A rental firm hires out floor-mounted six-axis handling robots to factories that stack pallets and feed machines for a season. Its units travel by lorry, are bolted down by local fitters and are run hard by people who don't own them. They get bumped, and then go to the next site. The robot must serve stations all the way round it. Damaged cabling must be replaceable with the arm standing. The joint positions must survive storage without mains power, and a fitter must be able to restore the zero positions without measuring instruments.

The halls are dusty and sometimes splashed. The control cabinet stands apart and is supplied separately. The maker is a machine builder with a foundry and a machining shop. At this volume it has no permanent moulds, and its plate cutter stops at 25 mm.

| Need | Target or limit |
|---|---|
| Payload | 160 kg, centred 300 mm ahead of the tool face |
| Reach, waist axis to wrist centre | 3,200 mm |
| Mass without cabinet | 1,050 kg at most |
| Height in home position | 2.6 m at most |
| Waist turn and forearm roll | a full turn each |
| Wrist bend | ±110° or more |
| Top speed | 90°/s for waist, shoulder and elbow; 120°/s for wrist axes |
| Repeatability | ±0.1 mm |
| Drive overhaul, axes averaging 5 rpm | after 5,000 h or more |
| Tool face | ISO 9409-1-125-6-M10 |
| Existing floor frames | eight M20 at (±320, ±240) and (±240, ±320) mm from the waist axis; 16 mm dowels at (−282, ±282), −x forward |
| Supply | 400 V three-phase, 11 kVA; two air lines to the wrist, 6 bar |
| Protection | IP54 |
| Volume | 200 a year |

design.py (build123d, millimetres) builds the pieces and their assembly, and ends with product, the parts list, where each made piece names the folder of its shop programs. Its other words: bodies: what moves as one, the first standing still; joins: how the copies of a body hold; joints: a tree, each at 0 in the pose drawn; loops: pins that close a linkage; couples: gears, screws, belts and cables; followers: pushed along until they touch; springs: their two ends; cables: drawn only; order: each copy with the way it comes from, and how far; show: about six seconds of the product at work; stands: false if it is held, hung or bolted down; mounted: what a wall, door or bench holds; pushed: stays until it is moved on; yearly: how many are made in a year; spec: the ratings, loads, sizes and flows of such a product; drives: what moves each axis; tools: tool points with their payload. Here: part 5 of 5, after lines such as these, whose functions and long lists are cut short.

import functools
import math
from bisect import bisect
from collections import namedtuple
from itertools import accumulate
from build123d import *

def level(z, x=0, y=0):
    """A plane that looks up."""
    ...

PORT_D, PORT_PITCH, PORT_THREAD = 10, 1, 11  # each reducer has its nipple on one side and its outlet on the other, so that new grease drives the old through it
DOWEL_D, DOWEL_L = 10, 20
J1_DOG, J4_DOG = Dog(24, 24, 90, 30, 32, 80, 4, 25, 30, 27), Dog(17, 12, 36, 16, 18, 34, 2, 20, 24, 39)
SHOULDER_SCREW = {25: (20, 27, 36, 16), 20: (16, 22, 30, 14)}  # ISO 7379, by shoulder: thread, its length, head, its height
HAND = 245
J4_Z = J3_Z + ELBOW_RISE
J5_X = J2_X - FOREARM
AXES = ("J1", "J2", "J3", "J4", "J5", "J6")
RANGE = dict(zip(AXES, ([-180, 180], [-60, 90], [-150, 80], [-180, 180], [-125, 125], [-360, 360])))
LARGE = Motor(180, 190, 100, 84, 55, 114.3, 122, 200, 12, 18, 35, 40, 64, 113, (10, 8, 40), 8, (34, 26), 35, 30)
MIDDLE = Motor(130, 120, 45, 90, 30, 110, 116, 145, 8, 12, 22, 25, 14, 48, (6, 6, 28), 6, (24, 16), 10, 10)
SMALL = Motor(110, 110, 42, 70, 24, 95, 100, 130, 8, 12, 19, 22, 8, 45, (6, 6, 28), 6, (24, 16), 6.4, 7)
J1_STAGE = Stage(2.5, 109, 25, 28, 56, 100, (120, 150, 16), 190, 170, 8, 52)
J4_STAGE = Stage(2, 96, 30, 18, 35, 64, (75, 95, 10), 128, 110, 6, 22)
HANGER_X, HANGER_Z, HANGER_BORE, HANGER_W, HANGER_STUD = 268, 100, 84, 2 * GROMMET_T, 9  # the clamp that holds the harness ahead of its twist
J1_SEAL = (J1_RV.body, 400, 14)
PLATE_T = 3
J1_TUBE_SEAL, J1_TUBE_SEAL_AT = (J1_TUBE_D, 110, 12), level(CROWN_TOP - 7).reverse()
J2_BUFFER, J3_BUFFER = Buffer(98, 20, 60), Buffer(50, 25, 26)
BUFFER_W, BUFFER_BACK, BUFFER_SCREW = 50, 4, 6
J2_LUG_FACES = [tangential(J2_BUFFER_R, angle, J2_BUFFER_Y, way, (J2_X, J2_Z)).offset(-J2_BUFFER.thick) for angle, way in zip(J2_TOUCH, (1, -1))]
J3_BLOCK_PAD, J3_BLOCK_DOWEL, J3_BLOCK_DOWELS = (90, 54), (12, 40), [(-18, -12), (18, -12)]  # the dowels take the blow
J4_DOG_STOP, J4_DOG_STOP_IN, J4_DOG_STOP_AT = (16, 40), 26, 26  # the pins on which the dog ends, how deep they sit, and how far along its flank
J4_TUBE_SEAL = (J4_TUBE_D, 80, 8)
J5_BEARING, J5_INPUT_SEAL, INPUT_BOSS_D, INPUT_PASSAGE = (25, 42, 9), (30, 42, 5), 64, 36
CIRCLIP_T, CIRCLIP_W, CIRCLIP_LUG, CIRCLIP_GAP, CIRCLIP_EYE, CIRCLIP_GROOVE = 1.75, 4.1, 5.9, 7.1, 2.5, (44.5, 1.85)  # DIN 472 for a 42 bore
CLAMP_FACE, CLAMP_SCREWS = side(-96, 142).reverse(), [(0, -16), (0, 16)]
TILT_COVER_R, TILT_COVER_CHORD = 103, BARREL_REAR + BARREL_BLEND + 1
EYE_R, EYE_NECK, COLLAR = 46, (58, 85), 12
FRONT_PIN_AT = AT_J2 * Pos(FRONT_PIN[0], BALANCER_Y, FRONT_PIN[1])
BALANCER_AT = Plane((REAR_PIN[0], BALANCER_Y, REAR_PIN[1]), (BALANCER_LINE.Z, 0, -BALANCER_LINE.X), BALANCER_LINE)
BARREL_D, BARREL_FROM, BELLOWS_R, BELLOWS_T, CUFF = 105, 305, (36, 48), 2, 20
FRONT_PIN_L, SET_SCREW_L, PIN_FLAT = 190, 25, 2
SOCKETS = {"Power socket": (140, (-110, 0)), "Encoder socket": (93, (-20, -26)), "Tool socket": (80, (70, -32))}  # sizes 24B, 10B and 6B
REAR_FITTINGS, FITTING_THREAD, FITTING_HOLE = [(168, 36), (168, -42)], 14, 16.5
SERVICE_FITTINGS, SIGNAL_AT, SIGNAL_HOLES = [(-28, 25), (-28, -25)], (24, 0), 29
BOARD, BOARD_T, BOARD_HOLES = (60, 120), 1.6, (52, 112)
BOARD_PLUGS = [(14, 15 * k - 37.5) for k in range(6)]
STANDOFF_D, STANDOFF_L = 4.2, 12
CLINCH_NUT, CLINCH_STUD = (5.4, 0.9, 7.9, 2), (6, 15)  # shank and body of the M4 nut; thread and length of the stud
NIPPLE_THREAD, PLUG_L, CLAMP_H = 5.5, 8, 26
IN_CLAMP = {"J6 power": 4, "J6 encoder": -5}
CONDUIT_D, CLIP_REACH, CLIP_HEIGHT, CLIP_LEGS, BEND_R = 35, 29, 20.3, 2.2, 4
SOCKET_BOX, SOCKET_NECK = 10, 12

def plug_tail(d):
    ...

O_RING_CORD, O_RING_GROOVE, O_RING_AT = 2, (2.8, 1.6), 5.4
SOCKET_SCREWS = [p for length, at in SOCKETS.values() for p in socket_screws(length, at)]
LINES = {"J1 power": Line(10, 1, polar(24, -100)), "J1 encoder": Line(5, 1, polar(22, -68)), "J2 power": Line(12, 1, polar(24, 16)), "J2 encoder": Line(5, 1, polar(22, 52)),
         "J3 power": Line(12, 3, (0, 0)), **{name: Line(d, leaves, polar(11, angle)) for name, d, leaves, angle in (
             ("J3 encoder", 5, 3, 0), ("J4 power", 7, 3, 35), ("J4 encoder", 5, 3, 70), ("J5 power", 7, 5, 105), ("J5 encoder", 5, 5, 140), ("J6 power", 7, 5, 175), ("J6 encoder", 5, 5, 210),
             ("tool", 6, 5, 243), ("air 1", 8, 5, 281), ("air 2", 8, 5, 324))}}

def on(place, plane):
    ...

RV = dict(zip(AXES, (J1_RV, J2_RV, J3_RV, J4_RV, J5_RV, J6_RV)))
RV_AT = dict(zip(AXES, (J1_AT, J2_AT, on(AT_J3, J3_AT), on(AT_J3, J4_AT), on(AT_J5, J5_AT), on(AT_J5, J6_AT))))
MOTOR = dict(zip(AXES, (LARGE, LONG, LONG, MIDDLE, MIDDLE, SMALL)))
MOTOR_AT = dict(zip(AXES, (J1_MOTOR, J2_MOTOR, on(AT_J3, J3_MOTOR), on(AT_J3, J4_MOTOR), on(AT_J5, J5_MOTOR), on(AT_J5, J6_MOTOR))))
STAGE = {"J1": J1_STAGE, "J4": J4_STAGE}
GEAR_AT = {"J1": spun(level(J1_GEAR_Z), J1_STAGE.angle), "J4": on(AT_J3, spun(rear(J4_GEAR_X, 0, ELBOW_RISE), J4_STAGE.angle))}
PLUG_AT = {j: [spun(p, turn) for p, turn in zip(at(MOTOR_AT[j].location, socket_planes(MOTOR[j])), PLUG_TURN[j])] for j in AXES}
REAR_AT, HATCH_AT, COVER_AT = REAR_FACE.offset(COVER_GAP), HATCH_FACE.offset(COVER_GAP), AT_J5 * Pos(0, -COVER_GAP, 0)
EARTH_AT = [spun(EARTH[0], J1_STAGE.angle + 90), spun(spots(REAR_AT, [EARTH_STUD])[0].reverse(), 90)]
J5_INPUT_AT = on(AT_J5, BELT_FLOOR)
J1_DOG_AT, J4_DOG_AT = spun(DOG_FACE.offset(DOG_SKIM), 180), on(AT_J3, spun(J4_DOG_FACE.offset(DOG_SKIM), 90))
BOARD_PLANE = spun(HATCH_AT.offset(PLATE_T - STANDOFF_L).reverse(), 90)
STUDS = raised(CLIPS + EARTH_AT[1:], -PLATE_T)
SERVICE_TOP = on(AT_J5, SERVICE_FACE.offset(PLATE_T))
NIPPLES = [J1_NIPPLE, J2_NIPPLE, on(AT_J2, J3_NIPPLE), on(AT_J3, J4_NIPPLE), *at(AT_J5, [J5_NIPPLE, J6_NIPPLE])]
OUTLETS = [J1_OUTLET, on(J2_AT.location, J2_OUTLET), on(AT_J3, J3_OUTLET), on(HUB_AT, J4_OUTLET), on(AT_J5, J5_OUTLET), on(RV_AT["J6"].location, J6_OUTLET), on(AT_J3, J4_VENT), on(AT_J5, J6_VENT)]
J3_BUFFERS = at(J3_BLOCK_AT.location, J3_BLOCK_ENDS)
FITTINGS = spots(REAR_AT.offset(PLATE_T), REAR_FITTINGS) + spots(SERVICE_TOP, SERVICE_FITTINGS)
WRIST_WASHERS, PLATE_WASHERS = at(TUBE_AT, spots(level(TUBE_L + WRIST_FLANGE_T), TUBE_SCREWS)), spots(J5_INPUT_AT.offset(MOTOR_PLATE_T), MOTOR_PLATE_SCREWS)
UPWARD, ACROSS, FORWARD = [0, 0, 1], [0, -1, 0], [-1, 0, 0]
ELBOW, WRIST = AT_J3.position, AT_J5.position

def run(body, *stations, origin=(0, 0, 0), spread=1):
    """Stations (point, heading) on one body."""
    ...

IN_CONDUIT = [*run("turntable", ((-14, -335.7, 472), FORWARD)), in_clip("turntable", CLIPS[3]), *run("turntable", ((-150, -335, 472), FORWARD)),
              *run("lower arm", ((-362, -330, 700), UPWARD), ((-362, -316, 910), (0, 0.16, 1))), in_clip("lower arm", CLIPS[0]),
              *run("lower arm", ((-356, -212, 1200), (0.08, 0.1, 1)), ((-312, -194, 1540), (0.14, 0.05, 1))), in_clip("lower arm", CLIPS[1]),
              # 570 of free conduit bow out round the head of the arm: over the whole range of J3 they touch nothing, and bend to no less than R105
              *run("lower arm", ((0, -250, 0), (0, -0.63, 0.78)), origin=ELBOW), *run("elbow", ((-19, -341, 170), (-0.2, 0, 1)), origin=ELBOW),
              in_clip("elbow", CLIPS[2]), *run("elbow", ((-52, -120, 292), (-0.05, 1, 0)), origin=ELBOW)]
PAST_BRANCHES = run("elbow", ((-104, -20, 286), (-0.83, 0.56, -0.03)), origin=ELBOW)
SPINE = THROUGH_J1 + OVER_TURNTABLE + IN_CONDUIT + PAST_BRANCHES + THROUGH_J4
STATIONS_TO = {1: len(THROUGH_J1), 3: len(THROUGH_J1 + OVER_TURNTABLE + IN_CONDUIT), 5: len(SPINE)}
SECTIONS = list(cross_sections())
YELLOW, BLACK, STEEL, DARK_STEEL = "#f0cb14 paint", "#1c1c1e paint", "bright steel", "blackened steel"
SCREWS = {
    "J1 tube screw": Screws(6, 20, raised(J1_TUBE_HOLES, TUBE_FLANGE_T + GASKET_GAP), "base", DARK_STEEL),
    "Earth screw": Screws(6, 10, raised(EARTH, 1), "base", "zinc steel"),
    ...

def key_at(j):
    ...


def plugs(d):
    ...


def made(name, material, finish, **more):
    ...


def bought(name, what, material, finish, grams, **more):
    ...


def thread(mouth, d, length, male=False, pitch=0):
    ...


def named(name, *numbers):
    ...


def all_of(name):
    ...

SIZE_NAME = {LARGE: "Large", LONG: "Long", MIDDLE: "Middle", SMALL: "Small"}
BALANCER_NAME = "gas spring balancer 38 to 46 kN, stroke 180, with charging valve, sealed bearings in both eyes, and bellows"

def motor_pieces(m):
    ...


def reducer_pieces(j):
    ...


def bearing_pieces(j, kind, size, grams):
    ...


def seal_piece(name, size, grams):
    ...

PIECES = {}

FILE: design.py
for entry in [
    made("Base", "cast iron", YELLOW), made("Seal ring", "cast iron", YELLOW), made("Turntable", "ductile iron", YELLOW),
    *[made(name, "ductile iron", YELLOW) for name in ("Lower arm", "Elbow housing", "Forearm hub", "Extension tube", "Tilt body")],
    *[made(name, "aluminium A356", YELLOW) for name in ("Wrist housing", "Oval cover")],
    made("Tool flange", "alloy steel 42CrMo4", DARK_STEEL), *[made(name, "alloy steel 42CrMo4", YELLOW) for name in ("Front pin", "Rear pin")],
    *[made(name, "case-hardening steel 16MnCr5", STEEL) for name in ("J1 gear", "J4 gear", "J1 pinion", "J4 pinion")],
    made("J1 guard tube", "cast iron", DARK_STEEL), made("J4 guard tube", "cast iron", DARK_STEEL),
    *[made(name, "alloy steel 42CrMo4", DARK_STEEL) for name in ("Stop pin", "J1 dog", "J4 dog", "Large washer", "Small washer")],
    made("J3 stop block", "steel C45", DARK_STEEL), made("Zero block", "structural steel S355", DARK_STEEL),
    made("Motor plate", "mild steel S235", DARK_STEEL), made("Shoulder cap", "mild steel S235", YELLOW),
    *[made(name, "mild steel S235", BLACK) for name in ("Rear plate", "Hatch cover", "Harness plate", "Access plate", "Lower conduit plate", "Upper conduit plate", "Clip bracket", "Service plate", "Tilt cover",
                                                        "Bottom plate", "J1 grommet ring", "J4 grommet ring")],
    *[made(f"{name} gasket", "rubber NBR", "black rubber") for name in ("J1 tube", "J4 tube", "Cover", "Rear", "Hatch", "Bottom")],
    *[made(name, "rubber NBR", "black rubber") for name in ("Harness insert", "J1 grommet", "J4 grommet")],
    made("Battery board", "FR4", "green paint"),
    *[motor_pieces(m) for m in SIZE_NAME], *[reducer_pieces(j) for j in AXES],
    {f"{SIZE_NAME[m]} motor ring": {"bought": f"ORING {m.face_ring}x{O_RING_CORD}"} for m in (LARGE, MIDDLE, SMALL)},
    bearing_pieces("J1", "ball bearing 6824 C3", J1_STAGE.bearing, 570), bearing_pieces("J4", "ball bearing 6815 C3", J4_STAGE.bearing, 150),
    bearing_pieces("J5", "angular contact ball bearing 71905, paired back to back", J5_BEARING, 42),
    seal_piece("J1 ring seal", J1_SEAL, 420), seal_piece("J1 tube seal", J1_TUBE_SEAL, 60), seal_piece("J4 tube seal", J4_TUBE_SEAL, 32), seal_piece("J5 input seal", J5_INPUT_SEAL, 7),
    bought("J5 circlip", f"bore circlip DIN 472 {J5_BEARING[1]} x {CIRCLIP_T}, groove {CIRCLIP_GROOVE[0]} x {CIRCLIP_GROOVE[1]}", "spring steel", DARK_STEEL, 5.4),
    *[bought(name, f"parallel key DIN6885 A {m.key[0]} x {m.key[1]} x {m.key[2]}, steel C45", "steel C45", STEEL, grams) for name, m, grams in (("Large key", LARGE, 24), ("Small key", MIDDLE, 7.5))],
    bought("Pulley", "timing pulley HTD 8M, 34 teeth, 20 mm belt, bore 22, keyway", "steel", STEEL, 990),
    bought("Belt", "timing belt round-tooth 8 mm, 20 wide, endless, 800 long, 100 teeth", "rubber", "black rubber", 90, flexible=True),
    bought("Balancer rear eye", BALANCER_NAME, "steel", YELLOW, 3600), bought("Balancer rod", BALANCER_NAME, "steel", "chrome", 4600), bought("Balancer barrel", BALANCER_NAME, "steel", BLACK, 11000),
    bought("Balancer front eye", BALANCER_NAME, "steel", YELLOW, 3900), bought("Bellows", BALANCER_NAME, "rubber", "black rubber", 260, flexible=True), bought("Bellows clamp", BALANCER_NAME, "stainless steel", "stainless steel", 45),
    *[bought(f"Plug {d}", f"keyed elbow plug with crimp contacts, split shell and coupling nut M{d}x1, {use}", "aluminium", BLACK, d ** 3 / 220 + 20, threads=[thread(level(SOCKET_NECK), d, SOCKET_NECK, pitch=1)])
      for d, use in ((34, "power and brake, 6 poles, 500 V 70 A"), (26, "encoder, 10 poles"), (24, "power and brake, 6 poles, 500 V 23 A"), (16, "encoder, 7 poles"))],
    *[bought(name, f"heavy-duty bulkhead socket {what}, two levers", "aluminium", "grey paint", 3 * SOCKETS[name][0])
      for name, what in (("Power socket", "24B modular, 500 V, 9 x 70 A, 9 x 16 A, 12 x 10 A and earth"), ("Encoder socket", "10B, 42 poles"), ("Tool socket", "6B, 24 poles, 24 V"))],
    bought("Signal socket", "square flange socket, size 20, 17 poles, 24 V", "aluminium", "aluminium", 40),
    bought("Air fitting", "bulkhead push-in pneumatic fitting M16x1, 8 mm tube, 10 bar", "brass", "chrome", 35, threads=[thread(level(0), 16, FITTING_THREAD, True, 1)]),
    bought("Earth terminal", "ring terminal M6, 6 mm2", "copper", "zinc steel", 3), bought("Conduit clamp", "rubber-sheathed clamp for 35 mm conduit, one screw M6", "zinc steel", "black rubber", 23),
    bought("Harness clamp", f"pipe clamp {HANGER_BORE} mm, two screws, with stud M8", "zinc steel", "zinc steel", 260, threads=[thread(level(0), 8, HANGER_STUD, True)]),
    bought("Cable clamp", "two-screw twin cable clamp, 7 and 5 mm, polyamide", "PA6", "black plastic", 22),
    bought("Grease nipple", "cone-head lubrication fitting M10x1, straight", "zinc steel", "zinc steel", 6, threads=[thread(level(0), PORT_D, NIPPLE_THREAD, True, PORT_PITCH)]),
    bought("Outlet plug", "taper screw plug DIN906 M10x1, steel, hexagon socket 5", "mild steel S235", YELLOW, 3.9, threads=[thread(level(0), PORT_D, PLUG_L, True, PORT_PITCH)]),
    bought("Dowel", f"hardened diamond locating pin, press-fit shank {DOWEL_D} p6, head {DOWEL_D} f7, {DOWEL_L} long, steel", "bearing steel", DARK_STEEL, 10),
    *[bought(name, f"hardened dowel pin {d} m6 x {length}, steel, ISO 8734", "bearing steel", DARK_STEEL, d * d * length / 162) for name, (d, length) in (("Dog stop", J4_DOG_STOP), ("Block dowel", J3_BLOCK_DOWEL))],
    *[bought(name, f"stop buffer {b.length} x {BUFFER_W} x {b.thick}, solid polyurethane 95 Shore A on a {BUFFER_BACK} mm steel back, two screw holes", "rubber", "#b9c48e plastic", grams)
      for name, b, grams in (("Buffer", J2_BUFFER, 245), ("Long buffer", J3_BUFFER, 135))],
    *[bought(name, f"shoulder screw {dog.pivot} x {dog.sunk + dog.thick}, M{d}, ISO 7379, 12.9", "alloy steel 12.9", DARK_STEEL, grams, threads=[thread(level(0), d, length, True)])
      for name, dog, grams in (("J1 dog screw", J1_DOG, 410), ("J4 dog screw", J4_DOG, 205)) for d, length, *_ in [SHOULDER_SCREW[dog.pivot]]],
    {"Standoff": {"bought": f"STANDOFF M3x{STANDOFF_L}"}, "Set screw": {"bought": f"ISO4026 M10x{SET_SCREW_L}"},
     "Fitting nut": {"bought": "ISO4035 M16x1"}, "Clinch nut": {"bought": "CLINCH M4"}, "Clinch stud": {"bought": f"STUD M{CLINCH_STUD[0]}x{CLINCH_STUD[1]}", "finish": DARK_STEEL},
     "Lock nut": {"bought": "ISO7040 M6"}, "Wrist washer": {"bought": "ISO7089 M10", "finish": YELLOW}, "Plate washer": {"bought": "ISO7089 M6"}},
    {name: {"bought": f"ISO4762 M{s.d}x{s.length}", "finish": s.finish} for name, s in SCREWS.items()},
]:
    PIECES.update(entry)

# ---------------------------------------------------------------- bodies and joints


def motor_part(j, part):
    return f"{SIZE_NAME[MOTOR[j]]} {part}-{[k for k in AXES if MOTOR[k] is MOTOR[j]].index(j) + 1}"


def plug_names(j):
    return [f"Plug {d}-{[k for k, _ in plugs(d)].index(j) + 1}" for d in MOTOR[j].plugs]


KEY = dict(zip(AXES, named("Large key", 1, 2, 3) + named("Small key", 1, 2, 3)))
MOTOR_RING = dict(zip(AXES, named("Large motor ring", 1, 2, 3) + named("Middle motor ring", 1, 2) + named("Small motor ring", 1)))
CASE_DOWEL, CARRIER_DOWEL = ({j: f"Dowel-{first + 2 * k}" for k, j in enumerate(AXES)} for first in (3, 4))
BLOCK_DOWELS, INSERTS = named("Block dowel", 1, 2), named("Harness insert", 1, 2)
WASHERS = {"Wrist screw": named("Wrist washer", *range(1, len(WRIST_WASHERS) + 1)), "Motor plate screw": named("Plate washer", *range(1, len(PLATE_WASHERS) + 1))}
one = lambda *names: [f"{name}-1" for name in names]
motor_case = lambda j: [motor_part(j, part) for part in ("stator", "brake", "encoder")]
case_side = lambda j: one(f"{j} case", f"{j} bearings", f"{j} seal")
output_side = lambda j: one(f"{j} carrier", f"{j} discs", f"{j} cranks")
fixed_to_output = lambda j: output_side(j) + one(f"{j} face ring") + [CARRIER_DOWEL[j]]
clip = lambda n: [f"{name}-{n}" for name in ("Conduit clamp", "Clinch stud", "Lock nut")]
drive_side = lambda j: motor_case(j) + plug_names(j) + case_side(j) + one(f"{j} O-ring") + [MOTOR_RING[j], CASE_DOWEL[j]]
rotor = lambda j: [motor_part(j, "rotor"), KEY[j]]
BODIES = {
    "base": one("Base"),
    "turntable": one("Turntable", "Stop pin", "J1 tube seal", "J1 bearing outer", "J1 grommet", "J1 grommet ring", "Harness plate", "Rear pin", "Set screw") + drive_side("J1") + drive_side("J2")
    + named("Grease nipple", 1, 2) + named("Buffer", 1, 2) + clip(4),
    "lower arm": one("Lower arm", "Shoulder cap", "Front pin", "J3 stop block", "Lower conduit plate", "Upper conduit plate") + fixed_to_output("J2") + fixed_to_output("J3")
    + named("Access plate", 1, 2) + clip(1) + clip(2) + named("Long buffer", 1, 2) + BLOCK_DOWELS + named("Grease nipple", 3) + named("Outlet plug", 2),
    "elbow": one("Elbow housing", "J4 guard tube", "J4 tube gasket", "J4 bearing outer", "J4 grommet", "J4 grommet ring", "Clip bracket", "J4 dog screw") + drive_side("J3") + drive_side("J4")
    + clip(3) + named("Grease nipple", 4) + named("Outlet plug", 3, 7) + named("Dog stop", 1, 2),
    "forearm": one("Forearm hub", "J4 tube seal", "Extension tube", "Wrist housing", "Oval cover", "Cover gasket", "J5 input seal", "J5 circlip", "Motor plate", "Belt", "Service plate", "Signal socket", "Cable clamp") + fixed_to_output("J4")
    + drive_side("J5") + named("Dowel", 1, 2) + named("J5 bearing outer", 1, 2) + named("Air fitting", 3, 4) + named("Fitting nut", 3, 4) + named("Grease nipple", 5) + named("Outlet plug", 4)
    + ["J4 grommet-2", "J4 grommet ring-2"] + WASHERS["Wrist screw"] + WASHERS["Motor plate screw"],
    "tilt body": one("Tilt body", "Tilt cover", "Zero block") + fixed_to_output("J5") + drive_side("J6") + named("Grease nipple", 6) + named("Outlet plug", 5, 8),
    "flange": one("Tool flange") + fixed_to_output("J6") + named("Outlet plug", 6),
    "J1 gear": one("J1 gear", "J1 input", "J1 bearing inner"), "J1 rotor": rotor("J1") + one("J1 pinion", "Large washer"),
    "J2 rotor": rotor("J2") + one("J2 input"), "J3 rotor": rotor("J3") + one("J3 input"),
    "J4 gear": one("J4 gear", "J4 input", "J4 bearing inner"), "J4 rotor": rotor("J4") + one("J4 pinion", "Small washer"),
    "J5 input": ["J5 input-1", "Small key-4", "Pulley-2", "Small washer-3"] + named("J5 bearing inner", 1, 2), "J5 rotor": rotor("J5") + ["Pulley-1", "Small washer-2"],
    "J6 rotor": rotor("J6") + one("J6 input"),
    "balancer rod": one("Balancer rear eye", "Balancer rod", "Bellows"), "balancer barrel": one("Balancer barrel", "Balancer front eye", "Bellows clamp"),
    "J1 dog": one("J1 dog"), "J4 dog": one("J4 dog"),
}
for name, s in SCREWS.items():
    BODIES[s.body] += all_of(name)

CHAIN = ("base", "turntable", "lower arm", "elbow", "forearm", "tilt body", "flange")
DIRECTION = dict(zip(AXES, (UPWARD, ACROSS, ACROSS, FORWARD, ACROSS, FORWARD)))
SPEED = dict(zip(AXES, (110, 100, 100, 150, 140, 190)))
CARRIES_MOTOR = dict(zip(AXES, ("turntable", "turntable", "elbow", "elbow", "forearm", "tilt body")))
INPUT = dict(zip(AXES, ("J1 gear", "J2 rotor", "J3 rotor", "J4 gear", "J5 input", "J6 rotor")))
SENSE = dict(zip(AXES, (1, 1, -1, -1, 1, 1)))
EFFICIENCY, PEAK = 0.8, 2.5
DUTY = (15 / 5) ** 0.3  # in handling an axis averages 5 rpm, not 15: a reducer bears this much more torque for the same life


def ratio(j):
    return RV[j].ratio * (STAGE[j].gear / STAGE[j].pinion if j in STAGE else 1)


def drive(j):
    """Each torque is the lesser of what the motor gives and what the reducer bears."""
    geared = EFFICIENCY * MOTOR[j].torque * ratio(j)
    return {"joint": j, "by": [motor_part(j, "stator"), motor_part(j, "rotor")], "rated": round(min(geared, DUTY * RV[j].rated)), "peak": round(min(PEAK * geared, RV[j].peak)), "speed": SPEED[j], "brake": True}


def hinge(name, carried_by, moves, point, axis, **more):
    return {"name": name, "type": "hinge", "on": carried_by, "moves": moves, "at": list(point), "axis": axis, **more}


JOINTS = [
    *[hinge(j, CHAIN[k], CHAIN[k + 1], RV_AT[j].offset(-RV[j].length / 2).origin, DIRECTION[j], range=RANGE[j]) for k, j in enumerate(AXES)],
    *[hinge(f"{j} rotor", CARRIES_MOTOR[j], f"{j} rotor", MOTOR_AT[j].offset(-12).origin, DIRECTION[j]) for j in AXES],
    *[hinge(f"{j} gear", CARRIES_MOTOR[j], f"{j} gear", GEAR_AT[j].offset(STAGE[j].width + 7).origin, DIRECTION[j]) for j in STAGE],
    hinge("J5 input", "forearm", "J5 input", J5_INPUT_AT.origin, ACROSS),
    hinge("balancer swing", "turntable", "balancer rod", BALANCER_AT.origin, ACROSS, range=[-16, 18]),
    {"name": "balancer stroke", "type": "slide", "on": "balancer rod", "moves": "balancer barrel", "at": list(BALANCER_AT.offset(BARREL_FROM).origin), "axis": list(BALANCER_AT.z_dir), "range": [-177, 3]},
    hinge("J1 dog", "base", "J1 dog", J1_DOG_AT.offset(J1_DOG.thick / 2).origin, UPWARD, range=[-J1_DOG.swing, J1_DOG.swing]),
    hinge("J4 dog", "elbow", "J4 dog", J4_DOG_AT.offset(J4_DOG.thick / 2).origin, FORWARD, range=[-J4_DOG.swing, J4_DOG.swing]),
]
COUPLES = [
    *[{"follows": INPUT[j], "drive": j, "ratio": SENSE[j] * RV[j].ratio, "between": one(f"{j} input", f"{j} cranks"), "unit": True} for j in AXES],
    *[{"follows": f"{j} rotor", "drive": f"{j} gear", "ratio": -s.gear / s.pinion, "between": one(f"{j} pinion", f"{j} gear")} for j, s in STAGE.items()],
    {"follows": "J5 rotor", "drive": "J5 input", "between": named("Pulley", 1, 2), "belt": "Belt-1"},
]
CLIP_PLATES, CLINCH_NUTS = one("Lower conduit plate", "Upper conduit plate", "Clip bracket", "Harness plate"), named("Clinch nut", *range(1, len(SOCKET_SCREWS) + 1))
# Inner rings of bearings and dowels are light press fits (k5, m6, p6), each trapped between two faces.
# The outer rings of the centre gears' bearings slide in with their reducers, and are held by retaining compound where they settle
JOINS = [
    *[[*one(f"{j} bearing inner", f"{j} gear"), "press"] for j in STAGE], ["Stop pin-1", "Turntable-1", "press"],
    [*one("J1 bearing outer", "Turntable"), "glue"], [*one("J4 bearing outer", "Elbow housing"), "glue"], *[[f"J5 bearing inner-{n}", "J5 input-1", "press"] for n in (1, 2)],
    [*one("J1 ring seal", "Seal ring"), "press"], [*one("J1 tube seal", "Turntable"), "press"], [*one("J4 tube seal", "Forearm hub"), "press"], [*one("J5 input seal", "Wrist housing"), "press"],
    *[[name, "Hatch cover-1", "press"] for name in named("Standoff", 1, 2, 3, 4)], *[[name, "Rear plate-1", "press"] for name in CLINCH_NUTS],
    *[[f"Clinch stud-{n + 1}", name, "press"] for n, name in enumerate(CLIP_PLATES + one("Rear plate"))],
    *[[f"Dog stop-{n}", "Elbow housing-1", "press"] for n in (1, 2)],
    ["Dowel-1", "Forearm hub-1", "press"], ["Dowel-2", "Extension tube-1", "press"], *[[name, "Lower arm-1", "press"] for name in BLOCK_DOWELS],
    *[[dowels[j], f"{j} {part}-1", "press"] for j in AXES for dowels, part in ((CASE_DOWEL, "case"), (CARRIER_DOWEL, "carrier"))],
    *[[name, "Harness clamp-1", "clamp"] for name in INSERTS], [*one("J5 circlip", "Wrist housing"), "snap"],
]

# ---------------------------------------------------------------- order of assembly

DOWNWARD, BACKWARD, FROM_MOTOR_SIDE = [0, 0, -1], [1, 0, 0], [0, 1, 0]


def put(names, way=None, travel=60):
    step = {"put": [names] if isinstance(names, str) else names}
    return {**step, "from": list(way.z_dir if isinstance(way, Plane) else way), "travel": travel} if way else step


def screwed(*names, more=2):
    return [put(all_of(name), SCREWS[name].heads[0], SCREWS[name].length + more) for name in names]


def screwed_from_the_side(name, aside):
    """Screws that are brought in beside a shank, from above or below, and then driven; their washers go first."""
    ways = [[list(p.z_dir * (SCREWS[name].length + 30)), list(aside(Vector(0, p.origin.Y, p.origin.Z - J4_Z)))] for p in SCREWS[name].heads]
    return [{"put": [copy], "path": way} for names in (WASHERS.get(name, []), all_of(name)) for copy, way in zip(names, ways)]


def fitted(name, steps, way, travel):
    """What is built aside, and then goes in as one."""
    return [{"group": name, "steps": steps}, put(f"@{name}", way, travel)]


def reducer_steps(j):
    steps = [put(case_side(j) + output_side(j) + one(f"{j} input") * (j in STAGE)), put([f"{j} face ring-1", CARRIER_DOWEL[j]], RV_AT[j], 20), put(CASE_DOWEL[j], RV_AT[j].reverse(), RV[j].length),
             {"put": one(f"{j} O-ring"), "in_place": "opened"}]  # the O-ring is stretched over the case
    if j in STAGE:
        steps += [put(one(f"{j} gear"), GEAR_AT[j]), *screwed(f"{j} gear screw"), put(one(f"{j} bearing inner", f"{j} bearing outer"), GEAR_AT[j], 40)]
    return steps


def reducer(j):
    return [*fitted(f"{j} reducer", reducer_steps(j), RV_AT[j], RV[j].length + 120), *screwed(f"{j} case screw")]


def motor_steps(j, *on_shaft):
    return [put(motor_case(j) + [motor_part(j, "rotor")]), put(MOTOR_RING[j], MOTOR_AT[j], 130), put(KEY[j], key_at(j), 30),
            *[put(name, MOTOR_AT[j], 70) for name in on_shaft[:-1]], *screwed(on_shaft[-1]),
            *[put(name, p, 30) for name, p in zip(plug_names(j), PLUG_AT[j])]]


def motor(j, *on_shaft):
    return [*fitted(f"{j} motor", motor_steps(j, *on_shaft), MOTOR_AT[j].reverse(), 320), *screwed(f"{j} motor screw")]


def one_by_one(name, travel=30):
    """Screws that don't all point one way."""
    return [put(copy, head, travel) for copy, head in zip(all_of(name), SCREWS[name].heads)]


def buffered(name, faces, screw):
    return [*[put(f"{name}-{n}", face, 20) for n, face in enumerate(faces, 1)], *one_by_one(screw, 40)]


def on_stud(number, name):
    stud = STUDS[number - 1]
    return [put(f"Clinch stud-{number}", stud.reverse(), 20), put(name, stud, 20), put(f"Lock nut-{number}", stud, 20)]


def clipped(number):
    return [put(CLIP_PLATES[number - 1]), *on_stud(number, f"Conduit clamp-{number}")]


def bulkhead(*numbers):
    face = FITTINGS[numbers[0] - 1]
    return [put(named("Air fitting", *numbers), face), put(named("Fitting nut", *numbers), face.reverse())]


ORDER = [
    put("Base-1"), put("J1 tube gasket-1", DOWNWARD, 200), put("J1 guard tube-1", DOWNWARD, 440), *screwed("J1 tube screw"), put("Earth terminal-1", DOWNWARD, 200), *screwed("Earth screw"), put("Harness clamp-1", DOWNWARD, 220),
    *[put(name, BACKWARD, 260) for name in INSERTS[::-1]],
    *fitted("seal ring", [put("Seal ring-1"), put("J1 ring seal-1", UPWARD)], UPWARD, 220), *screwed("Seal ring screw"),

    put("J1 dog-1", UPWARD, 100), put("J1 dog screw-1", UPWARD, 100),
    *fitted("turntable", [put("Turntable-1"), put("J1 tube seal-1", DOWNWARD, 140), put("Stop pin-1", DOWNWARD), *reducer("J1"), *buffered("Buffer", J2_LUG_FACES, "J2 buffer screw")], UPWARD, 260),
    *screwed("J1 carrier screw"), *[{"put": [name], "path": [[0, 0, 12], [-20, -35, 0], [0, 0, 60], [-20, -150, 0], [0, 0, 400]]} for name in one("J1 grommet", "J1 grommet ring")], *screwed("J1 grommet screw"),
    *motor("J1", "J1 pinion-1", "Large washer-1", "J1 pinion screw"),
    *reducer("J2"), put("Shoulder cap-1", ACROSS), *screwed("Shoulder cap screw"), put("Outlet plug-2", ACROSS, 20), put("Lower arm-1", ACROSS, 420), *screwed("J2 outer screw", "J2 inner screw", more=260), *motor("J2", "J2 input-1", "J2 input screw"),
    {"put": one("Balancer rear eye", "Balancer rod", "Balancer barrel", "Balancer front eye", "Bellows", "Bellows clamp"), "path": [[108, 0, 144], [700, 0, 180]]},  # charged once it is pinned
    put("Front pin-1", ACROSS, 220), *screwed("Front pin screw"), put("Rear pin-1", ACROSS, 240), put("Set screw-1", BACKWARD),
    put(BLOCK_DOWELS, FROM_MOTOR_SIDE), *fitted("stop block", [put("J3 stop block-1"), *buffered("Long buffer", J3_BUFFERS, "J3 buffer screw")], FROM_MOTOR_SIDE, 80), *screwed("Stop block screw"),
    *fitted("elbow", [put("Elbow housing-1"), *reducer("J3"), *reducer("J4"), put("J4 tube gasket-1", BACKWARD), put("J4 guard tube-1", BACKWARD, 220), *screwed("J4 tube screw"),
                      put("J4 grommet-1", BACKWARD), put("J4 grommet ring-1", BACKWARD), *screwed("J4 grommet screw"),
                      put(named("Dog stop", 1, 2), FORWARD, 30), put("J4 dog-1", FORWARD), put("J4 dog screw-1", FORWARD, 70),
                      *fitted("hub", [put("Forearm hub-1"), put("J4 tube seal-1", FORWARD, 80), put("Dowel-1", FORWARD)], FORWARD, 100), *screwed("J4 carrier screw"),
                      *motor("J4", "J4 pinion-1", "Small washer-1", "J4 pinion screw")], FROM_MOTOR_SIDE, 200),
    *screwed("J3 outer screw", "J3 inner screw"), *motor("J3", "J3 input-1", "J3 input screw"),
    put("Extension tube-1", FORWARD), *screwed_from_the_side("Tube screw", lambda radius: radius / 2), put("Dowel-2", FORWARD),
    *fitted("wrist", [
        put("Wrist housing-1"), *[{"put": [name], "path": [[-250, 0, 0], [0, 200, 0]]} for name in ("J4 grommet-2", "J4 grommet ring-2")], *screwed("Wrist grommet screw"), *one_by_one("Boss screw"),
        *[put([f"J5 bearing inner-{n}", f"J5 bearing outer-{n}"], FROM_MOTOR_SIDE, 70) for n in (1, 2)], put("J5 circlip-1", FROM_MOTOR_SIDE, 70),
        put("J5 input seal-1", FROM_MOTOR_SIDE, 70), put("J5 input-1", FROM_MOTOR_SIDE, 110), {"put": ["Small key-4"], "path": [[4, 0, 0], [0, -60, 0]]},
        put("Pulley-2", ACROSS), put("Small washer-3", ACROSS), *screwed("J5 input screw"), *reducer("J5"),
        put("Motor plate-1", ACROSS), put(WASHERS["Motor plate screw"], ACROSS), *screwed("Motor plate screw"), *motor("J5", "Pulley-1", "Small washer-2", "J5 pulley screw"),
        {"put": ["Belt-1"], "in_place": "wound"},  # the endless belt is slid on together with a pulley, then tightened by the motor plate
        put("Cover gasket-1", ACROSS), put("Oval cover-1", ACROSS), *screwed("Cover screw"), put("Cable clamp-1", FROM_MOTOR_SIDE), *screwed("Clamp screw"),
        put("Tilt body-1", FROM_MOTOR_SIDE, 220), *screwed("J5 carrier screw"), put("Tilt cover-1", FROM_MOTOR_SIDE, 180), *screwed("Tilt cover screw"),
        *reducer("J6"), put("Zero block-1", FORWARD), *screwed("Zero block screw"), put("Tool flange-1", FORWARD), *screwed("Tool flange screw"),
        {"group": "J6 motor", "steps": motor_steps("J6", "J6 input-1", "J6 input screw")}, {"put": ["@J6 motor"], "path": [[110, 0, 0], [0, 260, 0]]},
        *screwed_from_the_side("J6 motor screw", lambda radius: (0, 0, 2 * radius.Z)),
        *fitted("service plate", [put("Service plate-1"), put("Signal socket-1", ACROSS), *screwed("Signal socket screw"), *bulkhead(3, 4)], ACROSS, 60), *screwed("Service plate screw"),
    ], FORWARD, 60), *screwed_from_the_side("Wrist screw", lambda radius: radius / 2),
    *[put(f"Grease nipple-{n + 1}", p, 20) for n, p in enumerate(NIPPLES)], *[put(f"Outlet plug-{n}", p, 20) for n, p in enumerate(OUTLETS, 1) if n != 2],
    {"group": "lower clip", "steps": clipped(1)}, {"put": ["@lower clip"], "path": [[0, -12, 0], [0, -20, -20], [0, -130, 0]]},
    {"group": "upper clip", "steps": clipped(2)}, {"put": ["@upper clip"], "path": [[0, -25, 0], [0, 0, 90], [0, -130, 0]]}, *screwed("Conduit plate screw"),
    *fitted("elbow clip", clipped(3), ACROSS, 90), *screwed("Bracket screw"),
    put("Access plate-1", ACROSS), *screwed("Outer access screw"), put("Access plate-2", FROM_MOTOR_SIDE), *screwed("Inner access screw"),
    *fitted("harness clip", clipped(4), ACROSS, 60), *screwed("Harness plate screw"),
    put("Rear gasket-1", BACKWARD), *fitted("rear plate", [put("Rear plate-1"), put(CLINCH_NUTS, FORWARD), *on_stud(5, "Earth terminal-2"), put(one(*SOCKETS), BACKWARD), *screwed("Socket screw", more=45),
                                                           *bulkhead(1, 2)], BACKWARD, 80), *screwed("Rear plate screw"),
    put("Hatch gasket-1", FROM_MOTOR_SIDE), *fitted("hatch", [put("Hatch cover-1"), put(named("Standoff", 1, 2, 3, 4), FROM_MOTOR_SIDE), put("Battery board-1", ACROSS), *screwed("Board screw")],
                                                    FROM_MOTOR_SIDE, 60), *screwed("Hatch screw"),
    put("Bottom gasket-1", DOWNWARD), put("Bottom plate-1", DOWNWARD), *screwed("Bottom screw"),
]

# ---------------------------------------------------------------- harness

# The cabinet (11 kVA, 3 x 400 V) is left out; its cables end at the three sockets on the rear plate.
#   Motor rail:   560 V DC link, one servo driver an axis; no motor needs more than 340 V at 3000 rpm. Power socket -> power plug of each motor.
#                 J1: 21 A rated, 36 A peak, 4 x 4 mm2; J2 and J3: 26 A rated, 57 A peak, 4 x 6 mm2; J4 to J6: 6 A rated, 15 A peak, 4 x 1.5 mm2.
#                 Each is a twist of thin-walled ETFE cores (150 deg C) in a braid. The harness is made up whole; its conduit is slit, and zipped round it (bore 32, 54 % full).
#   Brake rail:   24 V, 6 A, one brake output an axis (1.3 A on J1 to J3, 0.7 A on J4 to J6), a screened pair in that motor's power cable.
#   Encoder rail: 5 V, 0.15 A from each driver, with its serial line. Encoder socket -> encoder plug of each motor; its thermal protector reports through the same cable.
#   Backup rail:  3.6 V, 0.2 mA from the fused cell on the battery board; six twin leads join the encoder cables behind the encoder socket.
#   Tool rail:    24 V, 2 A and 12 signals, tool socket -> signal socket on the wrist; two air lines of 8 mm, 10 bar, rear plate -> service plate.
#   Earth:        6 mm2 from the power socket to its own screw in the base, and to a stud on the rear plate; each motor has an earth core.
#   Stop:         The two-channel stop button on the cabinet takes the torque off all six drivers and drops the brakes.
GREEN_YELLOW = "#9bb52a plastic"


def strand(name):
    """One line's stations along the spine, beside the others."""
    line = LINES[name]
    return [station._replace(point=section_.from_local_coords(Vector(line.place) * station.spread)) for station, section_ in zip(SPINE[:STATIONS_TO[line.leaves]], SECTIONS)]


def behind_socket(name, pin):
    x, y = SOCKETS[name][1]
    return run("base", (REAR_AT.from_local_coords((x + pin[0], y + pin[1], PLATE_T - 16)), FORWARD))


def into_plug(j, k):
    tail = on(PLUG_AT[j][k].location, plug_tail(MOTOR[j].plugs[k]))
    return run(CARRIES_MOTOR[j], (tail.origin, -tail.z_dir))


def into_terminal(k):
    return EARTH_AT[k].from_local_coords((22, 0, 3)), -EARTH_AT[k].x_dir


def cable(d, stations, finish="black rubber"):
    return {"d": d, "finish": finish, "through": [[body, list(point), list(heading)] for body, point, heading, _ in stations]}


def to_wrist_clamp(name, y):
    """To the clamp, and on through the loop that J5 draws out at the ends of its range; it rises clear of the tilt cover's edge."""
    clamp = CLAMP_FACE.from_local_coords((0, IN_CLAMP[name], CLAMP_H / 2))
    z = clamp.Z
    loop = ((TILT_COVER_R + 3, -70 + z, 34 - z), (0, 0.6, 0.8)), ((140, -16 + z, 56 + z), (0.6, 0.8, 0.1)), ((172 + z, 44 + z, 22), (0.2, 0.4, -1))
    return run("forearm", ((400, y, -66), (-1, 0, -0.15)), ((250, y - 8, -74), FORWARD), ((192, y - 34, z - 46), (-0.45, -0.5, 0.7)), (clamp + (12, 0, 0), FORWARD), (clamp - (12, 0, 0), FORWARD), *loop, origin=WRIST)


# For each motor its power cable and its encoder cable, from the bundle to the plug
BRANCHES = {
    "J1 power": run("turntable", ((80, -2, 490), BACKWARD), ((205, 20, 500), (1, 0.4, 0.3)), ((271, 122, 580), (0, 0.4, 1))),
    "J1 encoder": run("turntable", ((80, 20, 505), (1, 0, 0.2)), ((210, 30, 560), (0.5, 0.3, 1)), ((212, 100, 690), (-0.1, 0.6, 1))),
    "J2 power": run("turntable", ((-30, 95, 510), (-0.2, 1, 0.45)), ((-95, 250, 590), (-0.35, 1, 0.55))),
    "J2 encoder": run("turntable", ((-52, 85, 520), (-0.2, 1, 0.5)), ((-100, 245, 565), (-0.4, 1, 0.3)), ((-175, 395, 625), (-0.4, 1, 0.55))),
    "J3 power": run("elbow", ((-70, 20, 250), (-0.25, 1, -0.4)), ((-135, 220, 170), (-0.45, 0.9, -0.7)), origin=ELBOW),
    "J3 encoder": run("elbow", ((-52, 25, 246), (-0.1, 1, -0.35)), ((-85, 285, 165), (-0.15, 1, -0.6)), origin=ELBOW),
    "J4 power": run("elbow", ((-30, -60, 272), (0.5, 0.6, -0.7)), ((-4, -36, 250), (0.6, 0.8, -0.2)), ((8, -12, 264), (-0.1, 0.5, 0.9)), origin=ELBOW),
    "J4 encoder": run("elbow", ((-36, -54, 262), (0.4, 0.7, -0.7)), ((-6, -6, 240), (0.5, 0.9, 0)), ((11, 29, 268), (0.2, 0.4, 0.9)), origin=ELBOW),
    "J5 power": run("forearm", ((464, -12, 60), (-1, 0, 0.35)), ((414, -17, 70), FORWARD), origin=WRIST),
    "J5 encoder": run("forearm", ((464, 16, 40), (-1, 0.1, 0.2)), ((368, 24, 50), FORWARD), origin=WRIST),
    "J6 power": to_wrist_clamp("J6 power", -20) + run("tilt body", ((128, -28, -62), (-0.9, -0.3, -0.6)), ((52, -50, -112), (-1, 0.1, -0.5)), ((-10, -42, -126), (-1, 0.2, 0.1)),
                                                      ((-40, -10, -119), (0, 1, 0.2)), origin=WRIST),
    "J6 encoder": to_wrist_clamp("J6 encoder", -8) + run("tilt body", ((138, 26, -64), (-0.9, -0.4, -0.4)), origin=WRIST),
}
CABLES = [cable(CONDUIT_D, IN_CONDUIT + PAST_BRANCHES, "black plastic")]
for n, j in enumerate(AXES):
    for k, (name, socket_name) in enumerate(((f"{j} power", "Power socket"), (f"{j} encoder", "Encoder socket"))):
        CABLES.append(cable(LINES[name].d, behind_socket(socket_name, (6, (15 - 6 * k) * (n - 2.5))) + strand(name) + BRANCHES[name] + into_plug(j, k)))
    backup = run("base", (BOARD_PLANE.from_local_coords((*BOARD_PLUGS[n], BOARD_T + 6)), ACROSS), ((-70, 190, 40 + 3 * n), (-1, -1, 0)),  # a loop lets the hatch be drawn out
                 ((-70, 90, 40 + 3 * n), BACKWARD), ((270, 66, 40 + 3 * n), (1, -0.2, 0)), (behind_socket("Encoder socket", (-8, 9 * (n - 2.5)))[0].point, BACKWARD))
    CABLES.append(cable(2.5, backup, "red plastic"))
CABLES.append(cable(LINES["tool"].d, behind_socket("Tool socket", (0, 0)) + strand("tool")
                    + run("forearm", ((514, -32, 5), (-0.7, -0.7, 0)), origin=WRIST) + run("forearm", (SERVICE_TOP.from_local_coords((*SIGNAL_AT, -10)), ACROSS))))
for start, end, name in zip(FITTINGS[:2], FITTINGS[2:], ("air 1", "air 2")):
    CABLES.append(cable(LINES[name].d, run("base", (start.offset(-FITTING_THREAD).origin, FORWARD)) + strand(name)
                        + run("forearm", (end.origin + (50, 120, 0), (-0.7, -0.7, 0)), (end.offset(-FITTING_THREAD).origin, ACROSS)), "black plastic"))
CABLES.append(cable(5, behind_socket("Power socket", (-8, 48)) + run("base", ((268, -96, 152), (-1, 0.1, 0)), ((140, -76, 156), (-1, 0.3, 0.15)), into_terminal(0)), GREEN_YELLOW))
CABLES.append(cable(5, behind_socket("Power socket", (-8, 36)) + run("base", ((418, -138, 124), (0, -0.5, -1)), ((438, -166, 102), (1, -0.3, 0)), into_terminal(1)), GREEN_YELLOW))

product = {
    "name": "Six-axis handling robot, 160 kg, 3200 mm", "yearly": 200,
    "pieces": PIECES, "bodies": BODIES, "joins": JOINS, "joints": JOINTS, "couples": COUPLES,
    "loops": [{"between": ["balancer barrel", "lower arm"], "at": list(FRONT_PIN_AT.position), "axis": ACROSS}],
    "followers": [{"joint": "J1 dog", "between": one("J1 dog", "Stop pin"), "pushed": True}, {"joint": "J4 dog", "between": one("J4 dog", "Forearm hub"), "pushed": True}],
    "springs": [{"copy": "Bellows-1", "from": ["balancer rod", list(BALANCER_AT.offset(EYE_NECK[0] + 2).origin)], "to": ["balancer barrel", list(BALANCER_AT.offset(BARREL_FROM + CUFF).origin)]}],
    # Standing loads with 160 kg, 300 mm ahead of the flange, over the whole range: J3 5.5 kN m, J5 0.9 kN m.
    # Tilting of the main bearings, standing and in the hardest starts: J1 14.6 and 27 kN m (rated 28), J2 with the balancer's thrust 9.4 and 16.4 (18), J3 1.3 and 7.7 (11), J4 4.4 and 10 (10.5), J5 0.9 and 2.2 (2.35).
    # J2 carries up to 12 kN m; its balancer gives up to 8, and leaves the drive 5.5 kN m in forward reach and 6.6 with the forearm folded back
    "drives": [drive(j) for j in AXES],
    "tools": [{"on": "Tool flange-1", "at": [J5_X - HAND, 0, J4_Z], "payload_kg": 160}],
    "cables": CABLES, "order": ORDER,
    "show": [{"move": {"J1": -30, "J2": 45, "J3": 0, "J5": 45}, "seconds": 1.2}, {"move": {"J2": 60, "J3": -8, "J5": 38, "J6": 90}, "seconds": 0.8},
             {"move": {"J2": 5, "J3": 5, "J5": 80}, "seconds": 1.1}, {"move": {"J1": 60, "J2": -20, "J3": 15, "J4": 90, "J5": -50, "J6": -90}, "seconds": 1.6},
             {"move": {"J2": 25, "J3": -30, "J5": -10}, "seconds": 0.9}, {"move": {j: 0 for j in AXES}, "seconds": 1.4}],
    "stands": False, "mounted": ["Base-1"],
    "spec": {"grams": 1050000, "volts": 400, "watts": 11000, "ip": 54, "mates": [["Tool flange-1", "PCD 125"]],
             "flows": [{"of": "air", "bar": 6, "in": list(start.origin), "out": list(end.origin), "bore": 5} for start, end in zip(FITTINGS[:2], FITTINGS[2:])]},
}
